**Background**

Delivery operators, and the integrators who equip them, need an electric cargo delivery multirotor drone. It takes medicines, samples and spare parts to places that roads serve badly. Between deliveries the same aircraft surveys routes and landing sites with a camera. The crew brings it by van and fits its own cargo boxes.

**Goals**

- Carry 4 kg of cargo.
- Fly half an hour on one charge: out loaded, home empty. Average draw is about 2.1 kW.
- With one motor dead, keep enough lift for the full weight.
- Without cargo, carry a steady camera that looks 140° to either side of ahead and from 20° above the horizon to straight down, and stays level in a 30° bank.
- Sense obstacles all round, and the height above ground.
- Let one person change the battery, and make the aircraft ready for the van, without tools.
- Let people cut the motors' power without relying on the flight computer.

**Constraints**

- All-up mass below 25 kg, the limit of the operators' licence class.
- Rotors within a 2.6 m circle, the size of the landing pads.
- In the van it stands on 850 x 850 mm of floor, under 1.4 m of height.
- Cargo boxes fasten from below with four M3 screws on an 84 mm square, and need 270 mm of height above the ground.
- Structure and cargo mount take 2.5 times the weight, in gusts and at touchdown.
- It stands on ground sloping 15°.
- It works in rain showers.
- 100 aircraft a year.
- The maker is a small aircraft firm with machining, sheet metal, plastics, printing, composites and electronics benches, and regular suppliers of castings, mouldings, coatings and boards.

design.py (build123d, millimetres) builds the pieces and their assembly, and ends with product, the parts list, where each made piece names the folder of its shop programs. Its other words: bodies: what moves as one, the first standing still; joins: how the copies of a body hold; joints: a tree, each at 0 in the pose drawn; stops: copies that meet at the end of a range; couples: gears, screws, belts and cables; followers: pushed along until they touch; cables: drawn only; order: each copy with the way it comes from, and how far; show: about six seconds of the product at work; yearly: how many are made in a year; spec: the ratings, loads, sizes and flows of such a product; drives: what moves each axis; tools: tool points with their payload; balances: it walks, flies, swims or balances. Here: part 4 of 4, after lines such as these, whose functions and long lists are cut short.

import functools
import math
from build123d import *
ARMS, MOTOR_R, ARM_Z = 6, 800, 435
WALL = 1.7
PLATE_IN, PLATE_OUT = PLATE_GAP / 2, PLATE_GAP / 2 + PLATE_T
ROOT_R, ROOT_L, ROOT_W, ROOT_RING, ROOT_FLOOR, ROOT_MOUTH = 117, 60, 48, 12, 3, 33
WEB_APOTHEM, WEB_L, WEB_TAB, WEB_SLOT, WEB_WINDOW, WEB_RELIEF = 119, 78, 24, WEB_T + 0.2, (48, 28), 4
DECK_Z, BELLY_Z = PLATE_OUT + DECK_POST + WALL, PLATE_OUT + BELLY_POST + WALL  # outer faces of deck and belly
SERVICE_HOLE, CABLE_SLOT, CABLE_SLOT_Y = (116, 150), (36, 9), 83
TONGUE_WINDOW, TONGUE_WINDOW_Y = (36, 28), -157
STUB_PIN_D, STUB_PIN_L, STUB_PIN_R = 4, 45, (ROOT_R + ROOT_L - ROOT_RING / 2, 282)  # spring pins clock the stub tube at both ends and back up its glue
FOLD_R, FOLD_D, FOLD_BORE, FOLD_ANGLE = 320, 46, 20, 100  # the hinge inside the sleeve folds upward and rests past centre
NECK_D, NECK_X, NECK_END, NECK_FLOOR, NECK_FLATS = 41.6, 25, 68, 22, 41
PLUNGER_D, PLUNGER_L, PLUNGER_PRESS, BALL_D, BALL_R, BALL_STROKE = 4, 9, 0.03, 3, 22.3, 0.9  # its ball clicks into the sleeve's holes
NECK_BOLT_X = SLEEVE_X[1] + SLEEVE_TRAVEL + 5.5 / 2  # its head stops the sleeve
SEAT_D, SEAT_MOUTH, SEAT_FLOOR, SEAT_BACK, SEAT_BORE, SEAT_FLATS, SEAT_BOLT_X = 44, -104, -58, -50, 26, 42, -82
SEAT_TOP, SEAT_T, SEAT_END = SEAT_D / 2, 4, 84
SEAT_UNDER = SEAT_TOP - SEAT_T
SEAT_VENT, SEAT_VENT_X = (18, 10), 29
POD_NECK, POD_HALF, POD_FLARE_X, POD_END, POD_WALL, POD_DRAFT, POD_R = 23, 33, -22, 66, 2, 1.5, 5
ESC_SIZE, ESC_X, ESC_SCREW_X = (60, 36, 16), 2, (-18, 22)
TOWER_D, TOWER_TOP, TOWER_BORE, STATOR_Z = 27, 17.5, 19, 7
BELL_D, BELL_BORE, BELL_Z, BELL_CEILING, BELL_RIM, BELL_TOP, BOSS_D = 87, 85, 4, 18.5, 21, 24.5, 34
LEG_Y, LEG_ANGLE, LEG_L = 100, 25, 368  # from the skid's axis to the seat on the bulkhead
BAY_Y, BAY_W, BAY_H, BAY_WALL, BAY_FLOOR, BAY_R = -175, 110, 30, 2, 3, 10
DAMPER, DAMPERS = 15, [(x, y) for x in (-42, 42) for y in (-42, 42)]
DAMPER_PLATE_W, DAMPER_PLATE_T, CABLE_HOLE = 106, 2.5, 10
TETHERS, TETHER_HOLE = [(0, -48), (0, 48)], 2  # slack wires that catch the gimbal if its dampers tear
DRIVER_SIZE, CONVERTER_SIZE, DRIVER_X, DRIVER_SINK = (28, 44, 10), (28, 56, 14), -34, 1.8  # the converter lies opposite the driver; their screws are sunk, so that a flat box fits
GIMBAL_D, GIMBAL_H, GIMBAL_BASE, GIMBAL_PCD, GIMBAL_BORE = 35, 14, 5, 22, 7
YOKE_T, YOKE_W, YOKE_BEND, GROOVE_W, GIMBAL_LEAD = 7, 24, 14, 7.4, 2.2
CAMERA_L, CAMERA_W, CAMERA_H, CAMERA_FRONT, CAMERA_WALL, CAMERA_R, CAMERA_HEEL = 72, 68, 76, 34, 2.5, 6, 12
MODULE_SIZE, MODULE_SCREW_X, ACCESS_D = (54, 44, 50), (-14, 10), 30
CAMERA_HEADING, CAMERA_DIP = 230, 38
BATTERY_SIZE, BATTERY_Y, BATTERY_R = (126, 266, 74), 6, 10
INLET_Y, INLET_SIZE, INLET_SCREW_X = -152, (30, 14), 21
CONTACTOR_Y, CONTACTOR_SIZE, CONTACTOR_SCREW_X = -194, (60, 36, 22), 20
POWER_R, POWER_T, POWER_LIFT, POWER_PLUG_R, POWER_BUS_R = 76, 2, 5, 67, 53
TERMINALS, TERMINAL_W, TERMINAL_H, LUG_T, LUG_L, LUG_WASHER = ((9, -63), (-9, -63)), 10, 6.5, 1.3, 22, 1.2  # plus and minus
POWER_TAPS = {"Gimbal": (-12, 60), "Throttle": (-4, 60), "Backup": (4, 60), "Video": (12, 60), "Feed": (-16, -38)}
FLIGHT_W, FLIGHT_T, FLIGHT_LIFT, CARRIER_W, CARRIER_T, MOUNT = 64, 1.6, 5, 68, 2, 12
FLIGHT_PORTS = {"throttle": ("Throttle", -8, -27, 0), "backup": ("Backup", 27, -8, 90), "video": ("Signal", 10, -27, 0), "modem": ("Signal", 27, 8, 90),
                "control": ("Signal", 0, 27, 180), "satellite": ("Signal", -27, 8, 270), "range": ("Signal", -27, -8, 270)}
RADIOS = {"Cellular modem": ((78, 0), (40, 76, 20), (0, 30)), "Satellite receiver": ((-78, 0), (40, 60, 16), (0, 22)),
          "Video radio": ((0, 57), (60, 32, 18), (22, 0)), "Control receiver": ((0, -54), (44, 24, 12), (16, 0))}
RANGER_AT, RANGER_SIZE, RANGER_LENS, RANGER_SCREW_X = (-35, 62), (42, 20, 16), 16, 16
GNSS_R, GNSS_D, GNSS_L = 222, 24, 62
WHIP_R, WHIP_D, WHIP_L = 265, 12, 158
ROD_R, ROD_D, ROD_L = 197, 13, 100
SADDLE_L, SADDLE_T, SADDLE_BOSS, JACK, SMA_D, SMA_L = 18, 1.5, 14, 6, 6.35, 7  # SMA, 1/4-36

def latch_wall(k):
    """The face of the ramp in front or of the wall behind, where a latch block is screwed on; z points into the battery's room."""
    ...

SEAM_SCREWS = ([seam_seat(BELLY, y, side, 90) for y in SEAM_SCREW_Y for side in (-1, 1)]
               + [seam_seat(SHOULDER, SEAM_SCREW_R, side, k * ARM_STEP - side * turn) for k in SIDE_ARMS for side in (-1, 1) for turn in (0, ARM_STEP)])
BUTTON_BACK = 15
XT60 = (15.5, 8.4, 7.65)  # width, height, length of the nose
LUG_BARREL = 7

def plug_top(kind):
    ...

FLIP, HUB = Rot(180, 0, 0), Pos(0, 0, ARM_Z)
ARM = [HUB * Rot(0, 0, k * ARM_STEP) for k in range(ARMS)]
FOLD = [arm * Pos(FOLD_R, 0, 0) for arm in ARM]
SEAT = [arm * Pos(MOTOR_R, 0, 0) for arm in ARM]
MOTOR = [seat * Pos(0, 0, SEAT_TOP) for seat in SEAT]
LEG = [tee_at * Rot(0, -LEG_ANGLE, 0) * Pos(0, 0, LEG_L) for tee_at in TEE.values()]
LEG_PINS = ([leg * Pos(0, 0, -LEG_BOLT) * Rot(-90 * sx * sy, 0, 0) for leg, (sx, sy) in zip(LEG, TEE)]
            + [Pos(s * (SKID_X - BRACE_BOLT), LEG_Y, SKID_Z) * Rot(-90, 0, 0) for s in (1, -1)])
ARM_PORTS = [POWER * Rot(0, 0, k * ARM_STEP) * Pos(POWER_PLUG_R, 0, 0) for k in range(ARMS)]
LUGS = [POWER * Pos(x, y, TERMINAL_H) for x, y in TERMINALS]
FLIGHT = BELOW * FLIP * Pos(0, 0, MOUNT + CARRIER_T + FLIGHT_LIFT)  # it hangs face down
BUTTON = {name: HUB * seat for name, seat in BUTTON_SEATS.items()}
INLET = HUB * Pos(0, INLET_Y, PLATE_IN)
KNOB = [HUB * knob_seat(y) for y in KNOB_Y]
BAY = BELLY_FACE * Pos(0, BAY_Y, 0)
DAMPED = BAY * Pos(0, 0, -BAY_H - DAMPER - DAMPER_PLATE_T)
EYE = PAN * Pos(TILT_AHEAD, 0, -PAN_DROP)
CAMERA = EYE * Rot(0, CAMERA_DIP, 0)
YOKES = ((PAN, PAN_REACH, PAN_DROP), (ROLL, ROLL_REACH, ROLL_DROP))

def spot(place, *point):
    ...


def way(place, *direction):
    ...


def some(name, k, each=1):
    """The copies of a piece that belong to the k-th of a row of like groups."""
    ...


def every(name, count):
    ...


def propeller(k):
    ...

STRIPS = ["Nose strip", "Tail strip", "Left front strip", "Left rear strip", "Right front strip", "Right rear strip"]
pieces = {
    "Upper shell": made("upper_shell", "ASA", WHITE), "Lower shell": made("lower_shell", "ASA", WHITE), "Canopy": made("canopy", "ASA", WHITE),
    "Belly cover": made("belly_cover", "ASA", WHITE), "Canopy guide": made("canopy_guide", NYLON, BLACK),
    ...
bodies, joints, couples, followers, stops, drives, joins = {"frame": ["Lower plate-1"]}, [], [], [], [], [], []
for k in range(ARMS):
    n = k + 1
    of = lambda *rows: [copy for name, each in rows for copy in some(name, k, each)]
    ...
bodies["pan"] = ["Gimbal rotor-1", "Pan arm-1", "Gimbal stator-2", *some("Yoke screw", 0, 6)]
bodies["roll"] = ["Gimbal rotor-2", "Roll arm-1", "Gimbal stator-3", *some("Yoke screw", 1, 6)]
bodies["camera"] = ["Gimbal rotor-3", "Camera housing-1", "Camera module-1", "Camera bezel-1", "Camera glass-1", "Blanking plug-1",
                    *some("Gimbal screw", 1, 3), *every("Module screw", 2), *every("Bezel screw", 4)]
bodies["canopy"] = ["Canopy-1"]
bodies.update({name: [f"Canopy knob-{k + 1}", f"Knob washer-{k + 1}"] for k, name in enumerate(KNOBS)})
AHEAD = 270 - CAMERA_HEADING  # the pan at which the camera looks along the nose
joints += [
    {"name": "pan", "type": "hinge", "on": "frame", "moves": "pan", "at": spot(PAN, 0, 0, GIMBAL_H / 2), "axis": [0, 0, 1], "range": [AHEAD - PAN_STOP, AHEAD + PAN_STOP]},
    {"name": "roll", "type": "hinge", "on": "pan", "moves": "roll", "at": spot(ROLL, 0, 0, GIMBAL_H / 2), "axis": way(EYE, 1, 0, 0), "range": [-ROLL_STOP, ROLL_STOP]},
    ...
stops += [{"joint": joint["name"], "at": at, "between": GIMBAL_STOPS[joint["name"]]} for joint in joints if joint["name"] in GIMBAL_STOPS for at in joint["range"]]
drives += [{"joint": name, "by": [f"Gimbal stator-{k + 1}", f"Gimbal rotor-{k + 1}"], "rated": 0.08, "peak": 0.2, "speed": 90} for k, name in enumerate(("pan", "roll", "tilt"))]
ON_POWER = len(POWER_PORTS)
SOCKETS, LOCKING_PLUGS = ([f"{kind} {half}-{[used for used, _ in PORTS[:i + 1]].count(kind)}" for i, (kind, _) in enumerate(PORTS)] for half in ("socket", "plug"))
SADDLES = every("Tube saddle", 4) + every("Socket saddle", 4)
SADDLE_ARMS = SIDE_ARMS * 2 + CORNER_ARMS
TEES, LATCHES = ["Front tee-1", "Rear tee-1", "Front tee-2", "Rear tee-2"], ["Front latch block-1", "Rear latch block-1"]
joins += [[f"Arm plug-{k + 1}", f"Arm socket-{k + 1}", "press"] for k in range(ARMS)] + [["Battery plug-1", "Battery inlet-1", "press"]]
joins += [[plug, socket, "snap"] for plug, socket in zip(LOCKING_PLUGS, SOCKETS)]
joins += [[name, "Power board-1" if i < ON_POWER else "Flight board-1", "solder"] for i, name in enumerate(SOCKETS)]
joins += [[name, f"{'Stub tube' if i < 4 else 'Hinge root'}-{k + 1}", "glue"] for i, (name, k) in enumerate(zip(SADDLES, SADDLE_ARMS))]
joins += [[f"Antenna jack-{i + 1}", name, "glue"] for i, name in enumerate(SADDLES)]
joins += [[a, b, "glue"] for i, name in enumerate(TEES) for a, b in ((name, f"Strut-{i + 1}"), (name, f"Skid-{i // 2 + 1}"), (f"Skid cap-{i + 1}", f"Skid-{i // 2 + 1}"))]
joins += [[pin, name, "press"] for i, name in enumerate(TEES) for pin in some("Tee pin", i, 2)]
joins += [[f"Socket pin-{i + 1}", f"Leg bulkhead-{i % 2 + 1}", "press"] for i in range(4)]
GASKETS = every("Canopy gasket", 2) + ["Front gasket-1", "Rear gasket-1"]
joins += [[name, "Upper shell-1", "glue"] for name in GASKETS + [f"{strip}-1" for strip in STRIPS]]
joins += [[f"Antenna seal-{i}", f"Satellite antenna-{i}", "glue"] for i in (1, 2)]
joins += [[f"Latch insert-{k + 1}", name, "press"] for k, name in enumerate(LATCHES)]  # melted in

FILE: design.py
joins += [[name, "Payload bay-1", "press"] for name in every("Bay insert", 4)]  # melted in
joins += [[name, "Lower plate-1", "press"] for name in every("Press nut", 8)]  # the knurl cuts 0.2 into the laminate and is drawn at its root
joins += [[name, "Power board-1", "solder"] for name in every("Main terminal", 2)]
joins += [[name, "Battery-1", "tie"] for name in every("Battery strap", 2)]  # drawn tight round battery and tray, and closed on itself
joins += [["Camera glass-1", "Camera bezel-1", "glue"], ["Blanking plug-1", "Camera housing-1", "snap"]]

# ---- Order of assembly
UP, DOWN = [0, 0, 1], [0, 0, -1]


def put(names, start=None, travel=40):
    return {"put": [names] if isinstance(names, str) else names, **({"from": start, "travel": travel} if start else {})}


def group(name, steps, start, travel):
    return [{"group": name, "steps": steps}, put("@" + name, start, travel)]


def arm_steps(k):
    n, out, side = k + 1, way(ARM[k], 1, 0, 0), way(ARM[k], 0, 1, 0)
    bearing = lambda i: [f"Bearing outer ring-{2 * k + i}", f"Bearing inner ring-{2 * k + i}"]
    bell = [put(f"Motor bell-{n}"), put(f"Magnet ring-{n}", DOWN, 20), put(f"Motor shaft-{n}", UP, 35)]
    motor = [put(f"Motor base-{n}"), put(bearing(1), DOWN, 10), put(f"Bearing spacer-{n}", UP, 20), put(bearing(2), UP, 10), put(f"Stator-{n}", UP, 20),
             *group(f"bell {n}", bell, UP, 30), put(f"Retainer-{n}", DOWN, 10), put(f"Retainer screw-{n}", DOWN, 15)]
    pod = [put(f"Pod-{n}"), put(f"Speed controller-{n}", UP, 45), put(some("Controller screw", k, 2), DOWN, 15)]
    hinge = [put(f"Hinge root-{n}"), put(f"Hinge bush-{n}", side, 35), put(f"O-ring-{n}", out, 30), put(f"Shoulder seal-{n}", [-v for v in out], 45)]
    fitting = [put(f"Hinge fitting-{n}"), put([f"Plunger body-{n}", f"Plunger ball-{n}"], DOWN, 15)]
    spar = [put(f"Arm tube-{n}"), put(some("Arm crush tube", k, 2), UP, 45)]
    steps = [put(f"Root block-{n}"), put(f"Stub tube-{n}", out, 65), *group(f"hinge {n}", hinge, out, 50), put(some("Stub pin", k, 2), side, 55)]
    for i, name in enumerate(SADDLES):
        if SADDLE_ARMS[i] == k:
            steps += [put(name, UP if i < 2 else DOWN, 20), put(f"Antenna jack-{i + 1}", UP if i < 2 else DOWN, 15)]
    return steps + [
        *group(f"fitting {n}", fitting, out, 20), put(f"Hinge pin-{n}", side, 40),
        {**put(f"Lock sleeve-{n}", out, 80), "aside": {f"Plunger ball-{n}": [0, 0, BALL_STROKE]}}, *group(f"tube {n}", spar, out, 50), put(f"Motor seat-{n}", out, 55),
        put(some("Cross bolt", k, 2), UP, 55), put(some("Cross nut", k, 2), DOWN, 12), put(f"Grommet-{n}", UP, 10),
        *group(f"motor {n}", motor, UP, 15), put(some("Motor screw", k, 4), DOWN, 45),
        put(f"Radar-{n}", DOWN, 45), put(some("Radar screw", k, 2), UP, 40), *group(f"pod {n}", pod, DOWN, 50), put(some("Pod screw", k, 4), DOWN, 50)]


def leg_steps(side):
    steps = [put(f"Skid-{side + 1}")]
    for i, end in ((2 * side, [0, -1, 0]), (2 * side + 1, [0, 1, 0])):
        steps += [put(TEES[i], end, 260), put(f"Tee pin-{2 * i + 1}", [1 - 2 * side, 0, 0], 30), put(f"Skid cap-{i + 1}", end, 30),
                  put(f"Strut-{i + 1}", way(LEG[i], 0, 0, 1), 40), put(f"Tee pin-{2 * i + 2}", end, 30)]
    return steps


def latch_steps(k):
    block = [put(LATCHES[k]), put(f"Latch insert-{k + 1}", way(KNOB[k], 0, 0, 1), 15)]
    return [*group(f"latch {k + 1}", block, way(latch_wall(k), 0, 0, 1), 30), put(some("Latch screw", k, 2), way(latch_wall(k), 0, 0, -1), 15)]


def button_steps(name, nut):
    return [put(f"{name} button-1", way(BUTTON[name], 0, 0, -1), 20), put(nut, way(BUTTON[name], 0, 0, 1), 15)]


def bolted(i, place):
    near, far = way(place, 0, 0, 1), way(place, 0, 0, -1)
    return [put(f"Leg crush tube-{i + 1}", near, 30), put(f"Leg washer-{2 * i + 1}", near, 10), put(f"Leg bolt-{i + 1}", near, 35),
            put(f"Leg washer-{2 * i + 2}", far, 12), put(f"Leg nut-{i + 1}", far, 12)]


order = [put("Lower plate-1"), put(every("Press nut", 8), UP, 10), put([f"{name}-1" for name in RADIOS], DOWN), put(every("Radio screw", 8), DOWN),
         put("Contactor-1", UP), put(every("Contactor screw", 2), DOWN),
         put(every("Flight mount", 4), DOWN), put(every("Mount screw", 4), UP, 15), put("Flight carrier-1", DOWN), put(some("Spacer", 1, 4), DOWN),
         *group("flight board", [put("Flight board-1"), put(SOCKETS[ON_POWER:], DOWN, 10)], DOWN, 20), put(every("Flight board screw", 4), DOWN, 25),
         put(every("Standoff", 4), UP, 15), put(every("Standoff screw", 4), DOWN), put(every("Payload post", 4), DOWN), put(every("Post screw", 4), UP, 60),
         put(some("Spacer", 0, 4), UP, 50),
         *group("power board", [put("Power board-1"), put(every("Arm socket", ARMS) + every("Main terminal", 2) + SOCKETS[:ON_POWER], UP, 15)], UP, 50),
         put(every("Power board screw", 4), UP, 60), put(every("Power board nut", 4), DOWN, 80),
         *[step for k in range(ARMS) for step in group(f"arm {k + 1}", arm_steps(k), UP, 100)], put(every("Lower root screw", 4 * ARMS), DOWN, 80),
         put(every("Leg bulkhead", 2), DOWN, 80), put(every("Bulkhead screw", 6), UP, 100),
         *[put(f"Arm plug-{k + 1}", way(ARM[k], 1, 0, 0), 12) for k in range(ARMS)], *[put(every(name, 2), UP, 60) for name in ("Ring lug", "Lug washer", "Lug screw")],
         put(LOCKING_PLUGS[:ON_POWER], UP, 100), put(LOCKING_PLUGS[ON_POWER:], DOWN, 60), put(every("Side web", ARMS), UP, 100),
         *group("upper plate", [put("Upper plate-1"), put("Battery inlet-1", DOWN, 20), put(every("Inlet screw", 2), UP, 25)], UP, 60),
         put(every("Upper root screw", 4 * ARMS - 4), UP, 50), put(every("Deck post", 4), UP, 50),
         put(every("Tray spacer", 4), UP, 50), put("Battery tray-1", UP, 50), put(every("Tray screw", 4), UP, 60),
         put("Lower shell-1", DOWN, 110),
         *group("belly cover", [put("Belly cover-1"), put("Rangefinder-1", UP, 20), put(every("Rangefinder screw", 2), DOWN, 15)], DOWN, 30),
         put(every("Belly screw", 4), DOWN, 20),
         *[put(f"{name}-{i + 1}", way(leg, 0, 0, -1), travel) for i, leg in enumerate(LEG) for name, travel in (("Socket pin", 30), ("Leg socket", 30), ("Socket screw", 70))],
         *[step for side in (0, 1) for step in group(f"legs {side + 1}", leg_steps(side), way(LEG[2 * side], 0, 0, -1), 50)],
         put("Brace-1", DOWN, 30), *[step for i, place in enumerate(LEG_PINS) for step in bolted(i, place)],
         *group("bay", [put("Payload bay-1"), put(every("Bay insert", 4), DOWN, 15), put(["Gimbal driver-1", "Gimbal converter-1"], UP), put(every("Driver screw", 4), DOWN, 15)], DOWN, 60),
         put(every("Bay screw", 4), DOWN, 60), put(every("Damper", 4), DOWN, 15),
         *group("pan motor", [put("Damper plate-1"), put(["Gimbal stator-1", "Gimbal rotor-1"], DOWN, 15), put(some("Gimbal screw", 0, 3), UP, 15),
                              put("Spacer-9", DOWN, 20), put("Peg screw-1", DOWN, 30), put("Peg nut-1", UP, 15)], DOWN, 60),
         put(every("Damper screw", 4), DOWN), put("Pan arm-1", DOWN), put(some("Yoke screw", 0, 3), DOWN),
         *group("roll arm", [
             put("Roll arm-1"), put(["Gimbal stator-2", "Gimbal rotor-2"], way(EYE, -1, 0, 0), 15), put(some("Yoke screw", 2, 3), way(EYE, 1, 0, 0), 90),
             *group("camera", [
                 put("Camera housing-1"), put(["Gimbal stator-3", "Gimbal rotor-3"], way(EYE, 0, 1, 0), 15), put(some("Gimbal screw", 1, 3), way(EYE, 0, -1, 0), 80),
                 put("Camera module-1", way(CAMERA, 1, 0, 0), 75), put(every("Module screw", 2), way(CAMERA, 0, 0, -1), 25), put("Blanking plug-1", way(EYE, 0, -1, 0), 10),
                 put("Camera bezel-1", way(CAMERA, 1, 0, 0), 15), put(every("Bezel screw", 4), way(CAMERA, 1, 0, 0), 20), put("Camera glass-1", way(CAMERA, 1, 0, 0), 10)],
                 way(EYE, 1, 0, 0), 90), put(some("Yoke screw", 3, 3), way(EYE, 0, 1, 0), 15)], way(EYE, 1, 0, 0), 110),
         put(some("Yoke screw", 1, 3), way(EYE, -1, 0, 0), 20),
         *group("upper shell", [put("Upper shell-1"), put([f"{strip}-1" for strip in STRIPS], DOWN, 20), *button_steps("Arming", "Button nut-1"), *button_steps("Stop", "Stop button nut-1"),
                                put(GASKETS[:2], UP, 90), *[put(name, way(latch_wall(k), 0, 0, 1), 15) for k, name in enumerate(GASKETS[2:])], *latch_steps(0), *latch_steps(1)], UP, 100),
         *[put(f"Seam screw-{i + 1}", way(seat, 0, 0, 1), 12) for i, seat in enumerate(SEAM_SCREWS)],
         put(every("Canopy guide", 4), UP, 90), put(every("Deck screw", 4), UP, 90),
         *[step for i in (1, 2) for step in group(f"satellite antenna {i}", [put(f"Satellite antenna-{i}"), put(f"Antenna seal-{i}", DOWN, 10)], UP, 20)],
         put(every("Rod antenna", 2) + every("Whip antenna", 4), DOWN, 20),
         put("Battery-1", UP, 100), {"put": every("Battery strap", 2), "in_place": "tied"}, put("Battery plug-1", UP, 100), put("Canopy-1", UP, 100),
         *[put(f"{name}-{k + 1}", way(KNOB[k], 0, 0, 1), 60) for k in (0, 1) for name in ("Knob washer", "Canopy knob")],
         put([propeller(k) for k in range(ARMS)], UP, 100), put(every("Propeller plate", ARMS), UP, 100), put(every("Propeller screw", 4 * ARMS), UP, 100)]

# ---- Cables
HEADINGS = {"+x": (1, 0, 0), "-x": (-1, 0, 0), "+y": (0, 1, 0), "-y": (0, -1, 0), "+z": (0, 0, 1), "-z": (0, 0, -1)}


def run(body, place, *rows):
    """Points (x, y, z, heading) of a cable's way, given on one place of one body."""
    return [[body, spot(place, x, y, z), way(place, *HEADINGS.get(heading, heading))] for x, y, z, heading in rows]


def cable(d, colour, *runs):
    return {"d": d, "finish": f"{colour} rubber", "through": [point for points in runs for point in points]}


def moved(points, x, y):
    return [[body, [at[0] + x, at[1] + y, at[2]], heading] for body, at, heading in points]


PLUS_MINUS = ((1, "red"), (-1, "black"))
WAVE, WAVE_RISE = 37, 12.5
PORT_Z = POWER_LIFT + POWER_T - PLATE_IN  # the power board's face

ESC_IN, ESC_OUT, ESC_Z = ESC_X - ESC_SIZE[0] / 2, ESC_X + ESC_SIZE[0] / 2, POD_WALL - SEAT_D / 2


def arm_cables(k):
    arm = f"arm {k + 1}"

    def along(hinge, bolts, between):
        """Through both tubes, in waves at y = between that pass under the stub's inner pin and over its outer one and give 65 of slack where the fold takes 30.
        hinge and bolts: y and z where it passes under the tongue, and beside the cross bolts."""
        waves = lambda first, *rises: [(first + WAVE * i, between, rise * WAVE_RISE, "+x") for i, rise in enumerate(rises)]
        return (run("frame", ARM[k], (ROOT_R + 5, between, 0, "+x"), *waves(STUB_PIN_R[0], -1, 1, -1, 1), (FOLD_R - 5, *hinge, "+x"))
                + run(arm, FOLD[k], (30, *hinge, "+x"), (NECK_BOLT_X - 5, *bolts, "+x"), (NECK_END, *bolts, "+x"), *waves(NECK_END + WAVE, -1, 1, -1, 1, 0))
                + run(arm, SEAT[k], (SEAT_BOLT_X - 8, *bolts, "+x")))

    top = PORT_Z + plug_top("Bus")
    return [
        *[cable(4, colour, run("frame", ARM_PORTS[k], (3 * XT60[2], 3.6 * s, XT60[1] / 2, "+x")), along((2.1 * s, 0), (5 * s, 0), 5 * s),
                run(arm, SEAT[k], (-55, 4.5 * s, -5, (1, 0, -0.25)), (ESC_IN, 4.5 * s, ESC_Z + 8, "+x"))) for s, colour in PLUS_MINUS],
        cable(3, "grey", run("frame", ARM[k], (POWER_BUS_R, 0, top, "+z"), (POWER_BUS_R + 12, 0, top + 12, "+x")), along((0, 3.5), (4.5, 5), 0),
              run(arm, SEAT[k], (SEAT_BOLT_X + 6, 4.5, 4.5, "+x"), (-55, 0, -1, (1, 0, -0.35)), (ESC_IN, 0, ESC_Z + 9, "+x"))),
        *[cable(2.8, colour, run(arm, SEAT[k], (ESC_IN + 5, y, ESC_Z + ESC_SIZE[2] - 4, "+z"), (-SEAT_VENT_X, y, SEAT_UNDER, "+z"), (-SEAT_VENT_X, y, SEAT_TOP + STATOR_Z - 2.5, "+z")))
          for y, colour in ((-5, "red"), (0, "yellow"), (5, "blue"))],
        cable(3, "grey", run(arm, SEAT[k], (ESC_OUT, 0, ESC_Z + 7, "+x"), (POD_END - 4, 0, 0, "+x"), (POD_END, 0, 0, "+x")))]


def flight_plug(port):
    kind, u, v, _ = FLIGHT_PORTS[port]
    return u, -v, spot(FLIGHT, u, v, FLIGHT_T + plug_top(kind))[2] - ARM_Z


def from_flight_board(port, x, y, z, low=-68):
    """From a socket of the flight board, down, over, and up into a unit's underside, or down into the top of one that lies below low."""
    u, v, start = flight_plug(port)
    return run("frame", HUB, (u, v, start, "-z"), ((u + x) / 2, (y + v) / 2, low, (x - u, y - v, 0)), (x, y, z, "+z" if z > low else "-z"))


def from_tap(kind):
    """From a socket at the back of the power board, over its edge and down through the lower plate."""
    (x, y), top = POWER_TAPS[kind], PORT_Z + plug_top(kind)
    return run("frame", HUB, (x, y, top, "+z"), (x, (y + CABLE_SLOT_Y) / 2, top + (CABLE_SLOT_Y - y) / 2, "+y"), (x, CABLE_SLOT_Y, top, "-z"), (x, CABLE_SLOT_Y, -44, "-z"))


GIMBAL_BEND = 3 * GIMBAL_LEAD + 0.2


def through_yoke(i, y, ends):
    """Down a hollow shaft and along the groove of a gimbal arm, to the next motor's base or on into its shaft."""
    (place, reach, drop), deep, r = YOKES[i], 3, GIMBAL_BEND
    last = [(-reach - deep, y, 18 - drop, "-z"), (-reach, y, 9 - drop, (0.6, 0, -1))] if ends else [(-reach - deep, y, r - drop, "-z"), (r - deep - reach, y, -drop, "+x")]
    first = [] if i else [(0, y, GIMBAL_H - 2, "-z")]  # in the roll motor the leads twist over the whole shaft
    return run(("pan", "roll")[i], place, *first, (0, y, 0, "-z"), (-r, y, -r, "-x"), (-3 * r, y, deep - YOKE_T, "-x"), (YOKE_BEND - reach, y, deep - YOKE_T, "-x"),
               (-reach - deep, y, -YOKE_T - YOKE_BEND, "-z"), *last)


BAY_LEAD_X, BAY_LEAD_Z = abs(DRIVER_X) - DRIVER_SIZE[0] / 2, BAY_FLOOR - BAY_H + 8  # where the leads meet driver and converter


def from_driver(y):
    return run("frame", BAY, (-BAY_LEAD_X, y, BAY_LEAD_Z, "+x"), (-GIMBAL_BEND, y, BAY_LEAD_Z, "+x"), (0, y, BAY_LEAD_Z - GIMBAL_BEND, "-z"))


def to_gimbal(x, y, side):
    """Forward along the belly from x, y, through the front bulkhead and down one side of the hole into the bay, to the unit on that side."""
    return (run("frame", HUB, (x, y, -84, "-y"), (x, -60, -84, "-y"), (2 * side, -LEG_Y, -72, "-y"), (2 * side, BAY_Y + 42, -72, "-y"), (2 * side, BAY_Y + 24, -90, "-z"))
            + run("frame", BAY, (2 * side, 24, -6, "-z"), (BAY_LEAD_X * side, 14, BAY_LEAD_Z - 3, (side, 0, 0))))


CONTACTOR_BACK = CONTACTOR_Y + CONTACTOR_SIZE[1] / 2


def from_button(name, x):
    """From the tail, through the rear and the front web and over the power board, to the contactor."""
    return (run("frame", BUTTON[name], (0, 0, -WALL - BUTTON_BACK, "-z"))
            + run("frame", HUB, (x, 170, 9, "-y"), (x, WEB_APOTHEM, 9, "-y"), (x, 70, 15, "-y"), (x, -70, 15, "-y"), (x, -WEB_APOTHEM, 8, "-y"), (x, CONTACTOR_BACK, -4, "-y")))


def under_arm(k, start, z):
    """From a jack under the stub tube, inward below the lower plate's ear."""
    return run("frame", ARM[k], (start - JACK / 2, 0, -z, "-x"), (start - 9, 0, -z, "-x"), (ROOT_R + ROOT_L - 4, 0, -28, "-x"), (ROOT_R + 22, 0, -29, "-x"))


def face_of(name, depth=1):
    return -PLATE_OUT - RADIOS[name][1][2] * depth


def satellite_lead(k):
    return run("frame", ARM[k], (GNSS_R - JACK / 2, 0, 23, "-x"), (GNSS_R - 9, 0, 23, "-x"), (198, 16, 16, (-1, 1, -1)), (188, 22, -3, (-0.3, 0, -1)),
               (180, 13, -25, (-0.7, -0.5, -0.6)), (164, 8, -29, "-x"), (120, 8, -32, "-x"))


def crossing(k, y, name):
    """From one side arm, under the flight board, to the unit on the other side."""
    return run("frame", ARM[k], (105, y, -48, "-z"), (82, 2 * y, -76, "-x"), (-55, 2 * y, -76, "-x"), (-80, 2 * y, face_of(name), "+z"))


# Supply
#   44.4 V, 30 Ah battery, fused in the pack: 42 A in hover, 56 A with 4 kg for 28 minutes, 120 A peak; anti-spark plug, two 8 AWG leads, ring lugs on the power board
#   44.4 V switched by the contactor (150 A), to each speed controller (60 A): a 30 A fuse, XT60 and two 14 AWG leads in braided sleeving, 9 A in hover, 20 A peak;
#     three phase leads to its stator, 25 A peak
#   44.4 V switched, by a 3 A fuse and the gimbal lead (3 A), 2.1 A peak, to the 12 V, 8 A converter in the bay: gimbal driver 3 x 2 A and camera, 6.3 A peak;
#     from the driver a lead with phases and encoder to each motor and one to the camera, through the hollow shafts; video on to the video radio
#   44.4 V unswitched, from the contactor's fused outlet by the feed lead (10 A), 0.9 A. Two diodes on the power board join it with the switched supply,
#   so that either keeps both regulators alive, each behind a fuse of its own:
#     12 V, 3 A regulator, 2.4 A at most: six radars (by each arm's bus lead and its controller, a resettable fuse each), video radio, and the second 5 V regulator
#     5 V, 3 A regulator: flight board, which feeds the modem through one resettable fuse, and satellite receiver and rangefinder through another,
#       1.2 A in all; two ideal diodes join it with the second 5 V
#   Throttle: a PWM line of its own to each controller, by the throttle lead, which also brings the first 5 V. The backup lead brings the second 5 V (2 A) and CAN
#     at 250 kbit/s, at which 1 m stubs are allowed; it serves radars and gimbal, and a controller that loses its pulses obeys it. Either lead alone flies the aircraft
#   Battery watch: the backup lead brings the battery's volts from a divider on the power board. The aircraft warns, and lands, when they are low or missing
#   Stop: the contactor is open when the battery is plugged in. The arming button closes it and it holds itself; the rotors start by radio, once all have stepped back.
#     The stop button, or the control receiver's switch output by a lead of its own, opens it without the processor. Both close to stop, so a broken lead stops nothing in flight.
#     The receiver's lead also brings it 5 V from the contactor; its lead to the flight board carries signals only
#   Each thin cable to a board, radio, radar or gimbal motor has several cores and a plug at the unit; it is drawn as one cord
cables = [c for k in range(ARMS) for c in arm_cables(k)]
LUG_ENDS = [run("frame", lug, (0, -LUG_L, LUG_BARREL / 2 - 0.5, "+y")) for lug in LUGS]
FEED_X, FEED_Y, FEED_Z = *POWER_TAPS["Feed"], PORT_Z + plug_top("Feed")
cables += [
    *[cable(6.5, colour, run("frame", HUB, (6 * s, BATTERY_Y - BATTERY_SIZE[1] / 2, PLATE_IN + 58, "-y"), (6 * s, INLET_Y, PLATE_IN + 30, "-z"))) for s, colour in PLUS_MINUS],
    cable(6.5, "red", run("frame", INLET, (6, 0, -6, "-z"), (6, CONTACTOR_BACK - INLET_Y, -30, "-y"))),
    cable(6.5, "red", run("frame", HUB, (19, CONTACTOR_BACK, -11, "+y"), (14, -WEB_APOTHEM, -7, "+y")), LUG_ENDS[0]),
    cable(6.5, "black", run("frame", INLET, (-6, 0, -6, "-z"), (-6, 24, -30, "+y")), LUG_ENDS[1]),
    cable(3.5, "red", run("frame", HUB, (-22, CONTACTOR_BACK, -12, "+y"), (-18, -WEB_APOTHEM, -3, "+y"), (FEED_X, FEED_Y - 12, FEED_Z + 12, "+y"), (FEED_X, FEED_Y, FEED_Z, "-z"))),
    cable(2.5, "grey", from_button("Arming", -19)), cable(2.5, "red", from_button("Stop", -16)),
    cable(2.5, "red", run("frame", HUB, (-6, -66, face_of("Control receiver", 0.8), "-y"), (-8, -LEG_Y, -41, "-y"), (-12, TONGUE_WINDOW_Y + 12, -41, "-y"),
                          (-12, TONGUE_WINDOW_Y - 2, -27, "+z"), (-12, CONTACTOR_BACK, -15, "-y"))),
    cable(3.5, "grey", from_tap("Throttle"), run("frame", HUB, (-4, 62, -66, "-y"), (-7, 42, -69, "-y"), (*flight_plug("throttle"), "+z"))),
    cable(3, "grey", from_tap("Backup"), run("frame", HUB, (4, 62, -74, "-y"), (22, 26, -74, (0.45, -1, 0)), (*flight_plug("backup"), "+z"))),
    cable(3, "red", from_tap("Video"), run("frame", HUB, (12, 73, -54, "-y"), (12, 63, face_of("Video radio"), "+z"))),
    *[cable(1.6, colour, moved(from_tap("Gimbal") + to_gimbal(-11, 55, 1)[:-1], 0.85 * s, 0), moved(to_gimbal(-11, 55, 1)[-1:], 0, 0.85 * s)) for s, colour in PLUS_MINUS],
    cable(1.6, "grey", moved(from_tap("Gimbal"), -2.6, 0), moved(to_gimbal(-14, 55, -1), 0, 3)),
    cable(3, "blue", run("frame", HUB, (-16, 48, face_of("Video radio"), "-z")), to_gimbal(-18, 20, -1)),
    *[cable(2.5, colour, run("frame", BAY, (BAY_LEAD_X, 2 * s - 14, BAY_LEAD_Z - 3, "-x"), (-BAY_LEAD_X, 2 * s - 14, BAY_LEAD_Z - 3, "-x"))) for s, colour in PLUS_MINUS],
    *[cable(3, "grey", from_flight_board(port, x, y, z)) for port, x, y, z in (
        ("video", 22, 50, face_of("Video radio")), ("modem", 66, -8, face_of("Cellular modem")), ("control", 0, -58, face_of("Control receiver")),
        ("satellite", -66, -8, face_of("Satellite receiver")))],
    *[cable(1.6, colour, moved(from_flight_board("range", *RANGER_AT, RANGER_SIZE[2] - BELLY_Z), 0, 2 * s)) for s, colour in PLUS_MINUS],
    cable(GIMBAL_LEAD, "black", from_driver(3.5), run("frame", DAMPED, (0, 3.5, 18, "-z"), (-7, 3.5, 11, "-x"), (-28, 0, 11, "-x"), (-35, 0, 4.3, "-z"), (-28, 0, -2.5, "+x"),
                                                      (-GIMBAL_D / 2, 0, -2.5, "+x"))),
    cable(GIMBAL_LEAD, "black", from_driver(1.15), through_yoke(0, -2.25, True)),
    cable(GIMBAL_LEAD, "black", from_driver(-1.15), through_yoke(0, 0, False), through_yoke(1, -1.15, True)),
    cable(GIMBAL_LEAD, "black", from_driver(-3.5), through_yoke(0, 2.25, False), through_yoke(1, 1.15, False),
          run("camera", CAMERA, (0, CAMERA_W / 2, 0, "-y"), (0, MODULE_SIZE[1] / 2, 0, "-y"))),
    # steel tethers, with a crimped stop beyond each hole that isn't drawn
    *[{**cable(1, "grey", run("frame", BAY, (x, y, BAY_FLOOR - BAY_H, "-z"), (x, y, -BAY_H, "-z"), (x + 5, y, -BAY_H - DAMPER / 2, "-z")),
               run("frame", DAMPED, (x, y, DAMPER_PLATE_T, "-z"), (x, y, 0, "-z"))), "finish": "stainless steel"} for x, y in TETHERS],
    *[cable(1.8, "black", under_arm(k, WHIP_R, 24.3), run("frame", HUB, (sx * 36, sy * LEG_Y, -42, (-sx * 0.6, -sy, 0)), (sx * x, y, face_of(name, 0.6), (0, -sy, 0))))
      for k, sx, sy, name, x, y in ((1, 1, 1, "Video radio", 24, 73), (2, -1, 1, "Video radio", 24, 73), (4, -1, -1, "Control receiver", 15, -66), (5, 1, -1, "Control receiver", 15, -66))],
    cable(1.8, "black", under_arm(0, ROD_R, 23), run("frame", HUB, (98, 0, face_of("Cellular modem", 0.5), "-x"))),
    cable(1.8, "black", under_arm(3, ROD_R, 23), crossing(3, -4, "Cellular modem")),
    cable(1.8, "black", satellite_lead(0), crossing(0, -8, "Satellite receiver")),
    cable(1.8, "black", satellite_lead(3), run("frame", ARM[3], (98, 8, face_of("Satellite receiver", 0.5), "-x")))]


def flying(turns, seconds, **gimbal):
    return {"move": {**{f"rotor {k + 1}": (-360, 360)[k % 2] * turns for k in range(ARMS)}, **gimbal}, "seconds": seconds, "steady": True}


product = {
    "name": "Six-rotor industrial drone",
    "yearly": 100,
    "pieces": pieces,
    "bodies": bodies,
    "joins": joins,
    "joints": joints,
    "couples": couples,
    "followers": followers,
    "stops": stops,
    "drives": drives,
    # cargo or another payload is screwed from below into the bay's four M3 inserts, in place of the gimbal and its dampers
    "tools": [{"on": "Payload bay-1", "at": spot(BAY, 0, 0, -BAY_H), "payload_kg": 4}],
    "balances": True,
    "cables": cables,
    "order": order,
    "show": [flying(1, 1, pan=AHEAD, tilt=CAMERA_DIP), flying(4, 1.5, pan=AHEAD + 110, tilt=0, roll=20), flying(8, 2, pan=AHEAD - 110, tilt=CAMERA_DIP - 90, roll=-20),
             flying(11, 1.5, pan=0, tilt=0, roll=0)],
    "spec": {"grams": 17000, "volts": 44.4, "watts": 2100, "run_hours": 0.5,
             "loads": [{"on": "Motor bell-1", "newtons": 65, "way": UP, "at": spot(MOTOR[0], 0, 0, BELL_TOP)},  # full thrust
                       {"on": "Payload bay-1", "newtons": 100, "way": DOWN}]},  # the payload at 2.5 g
}
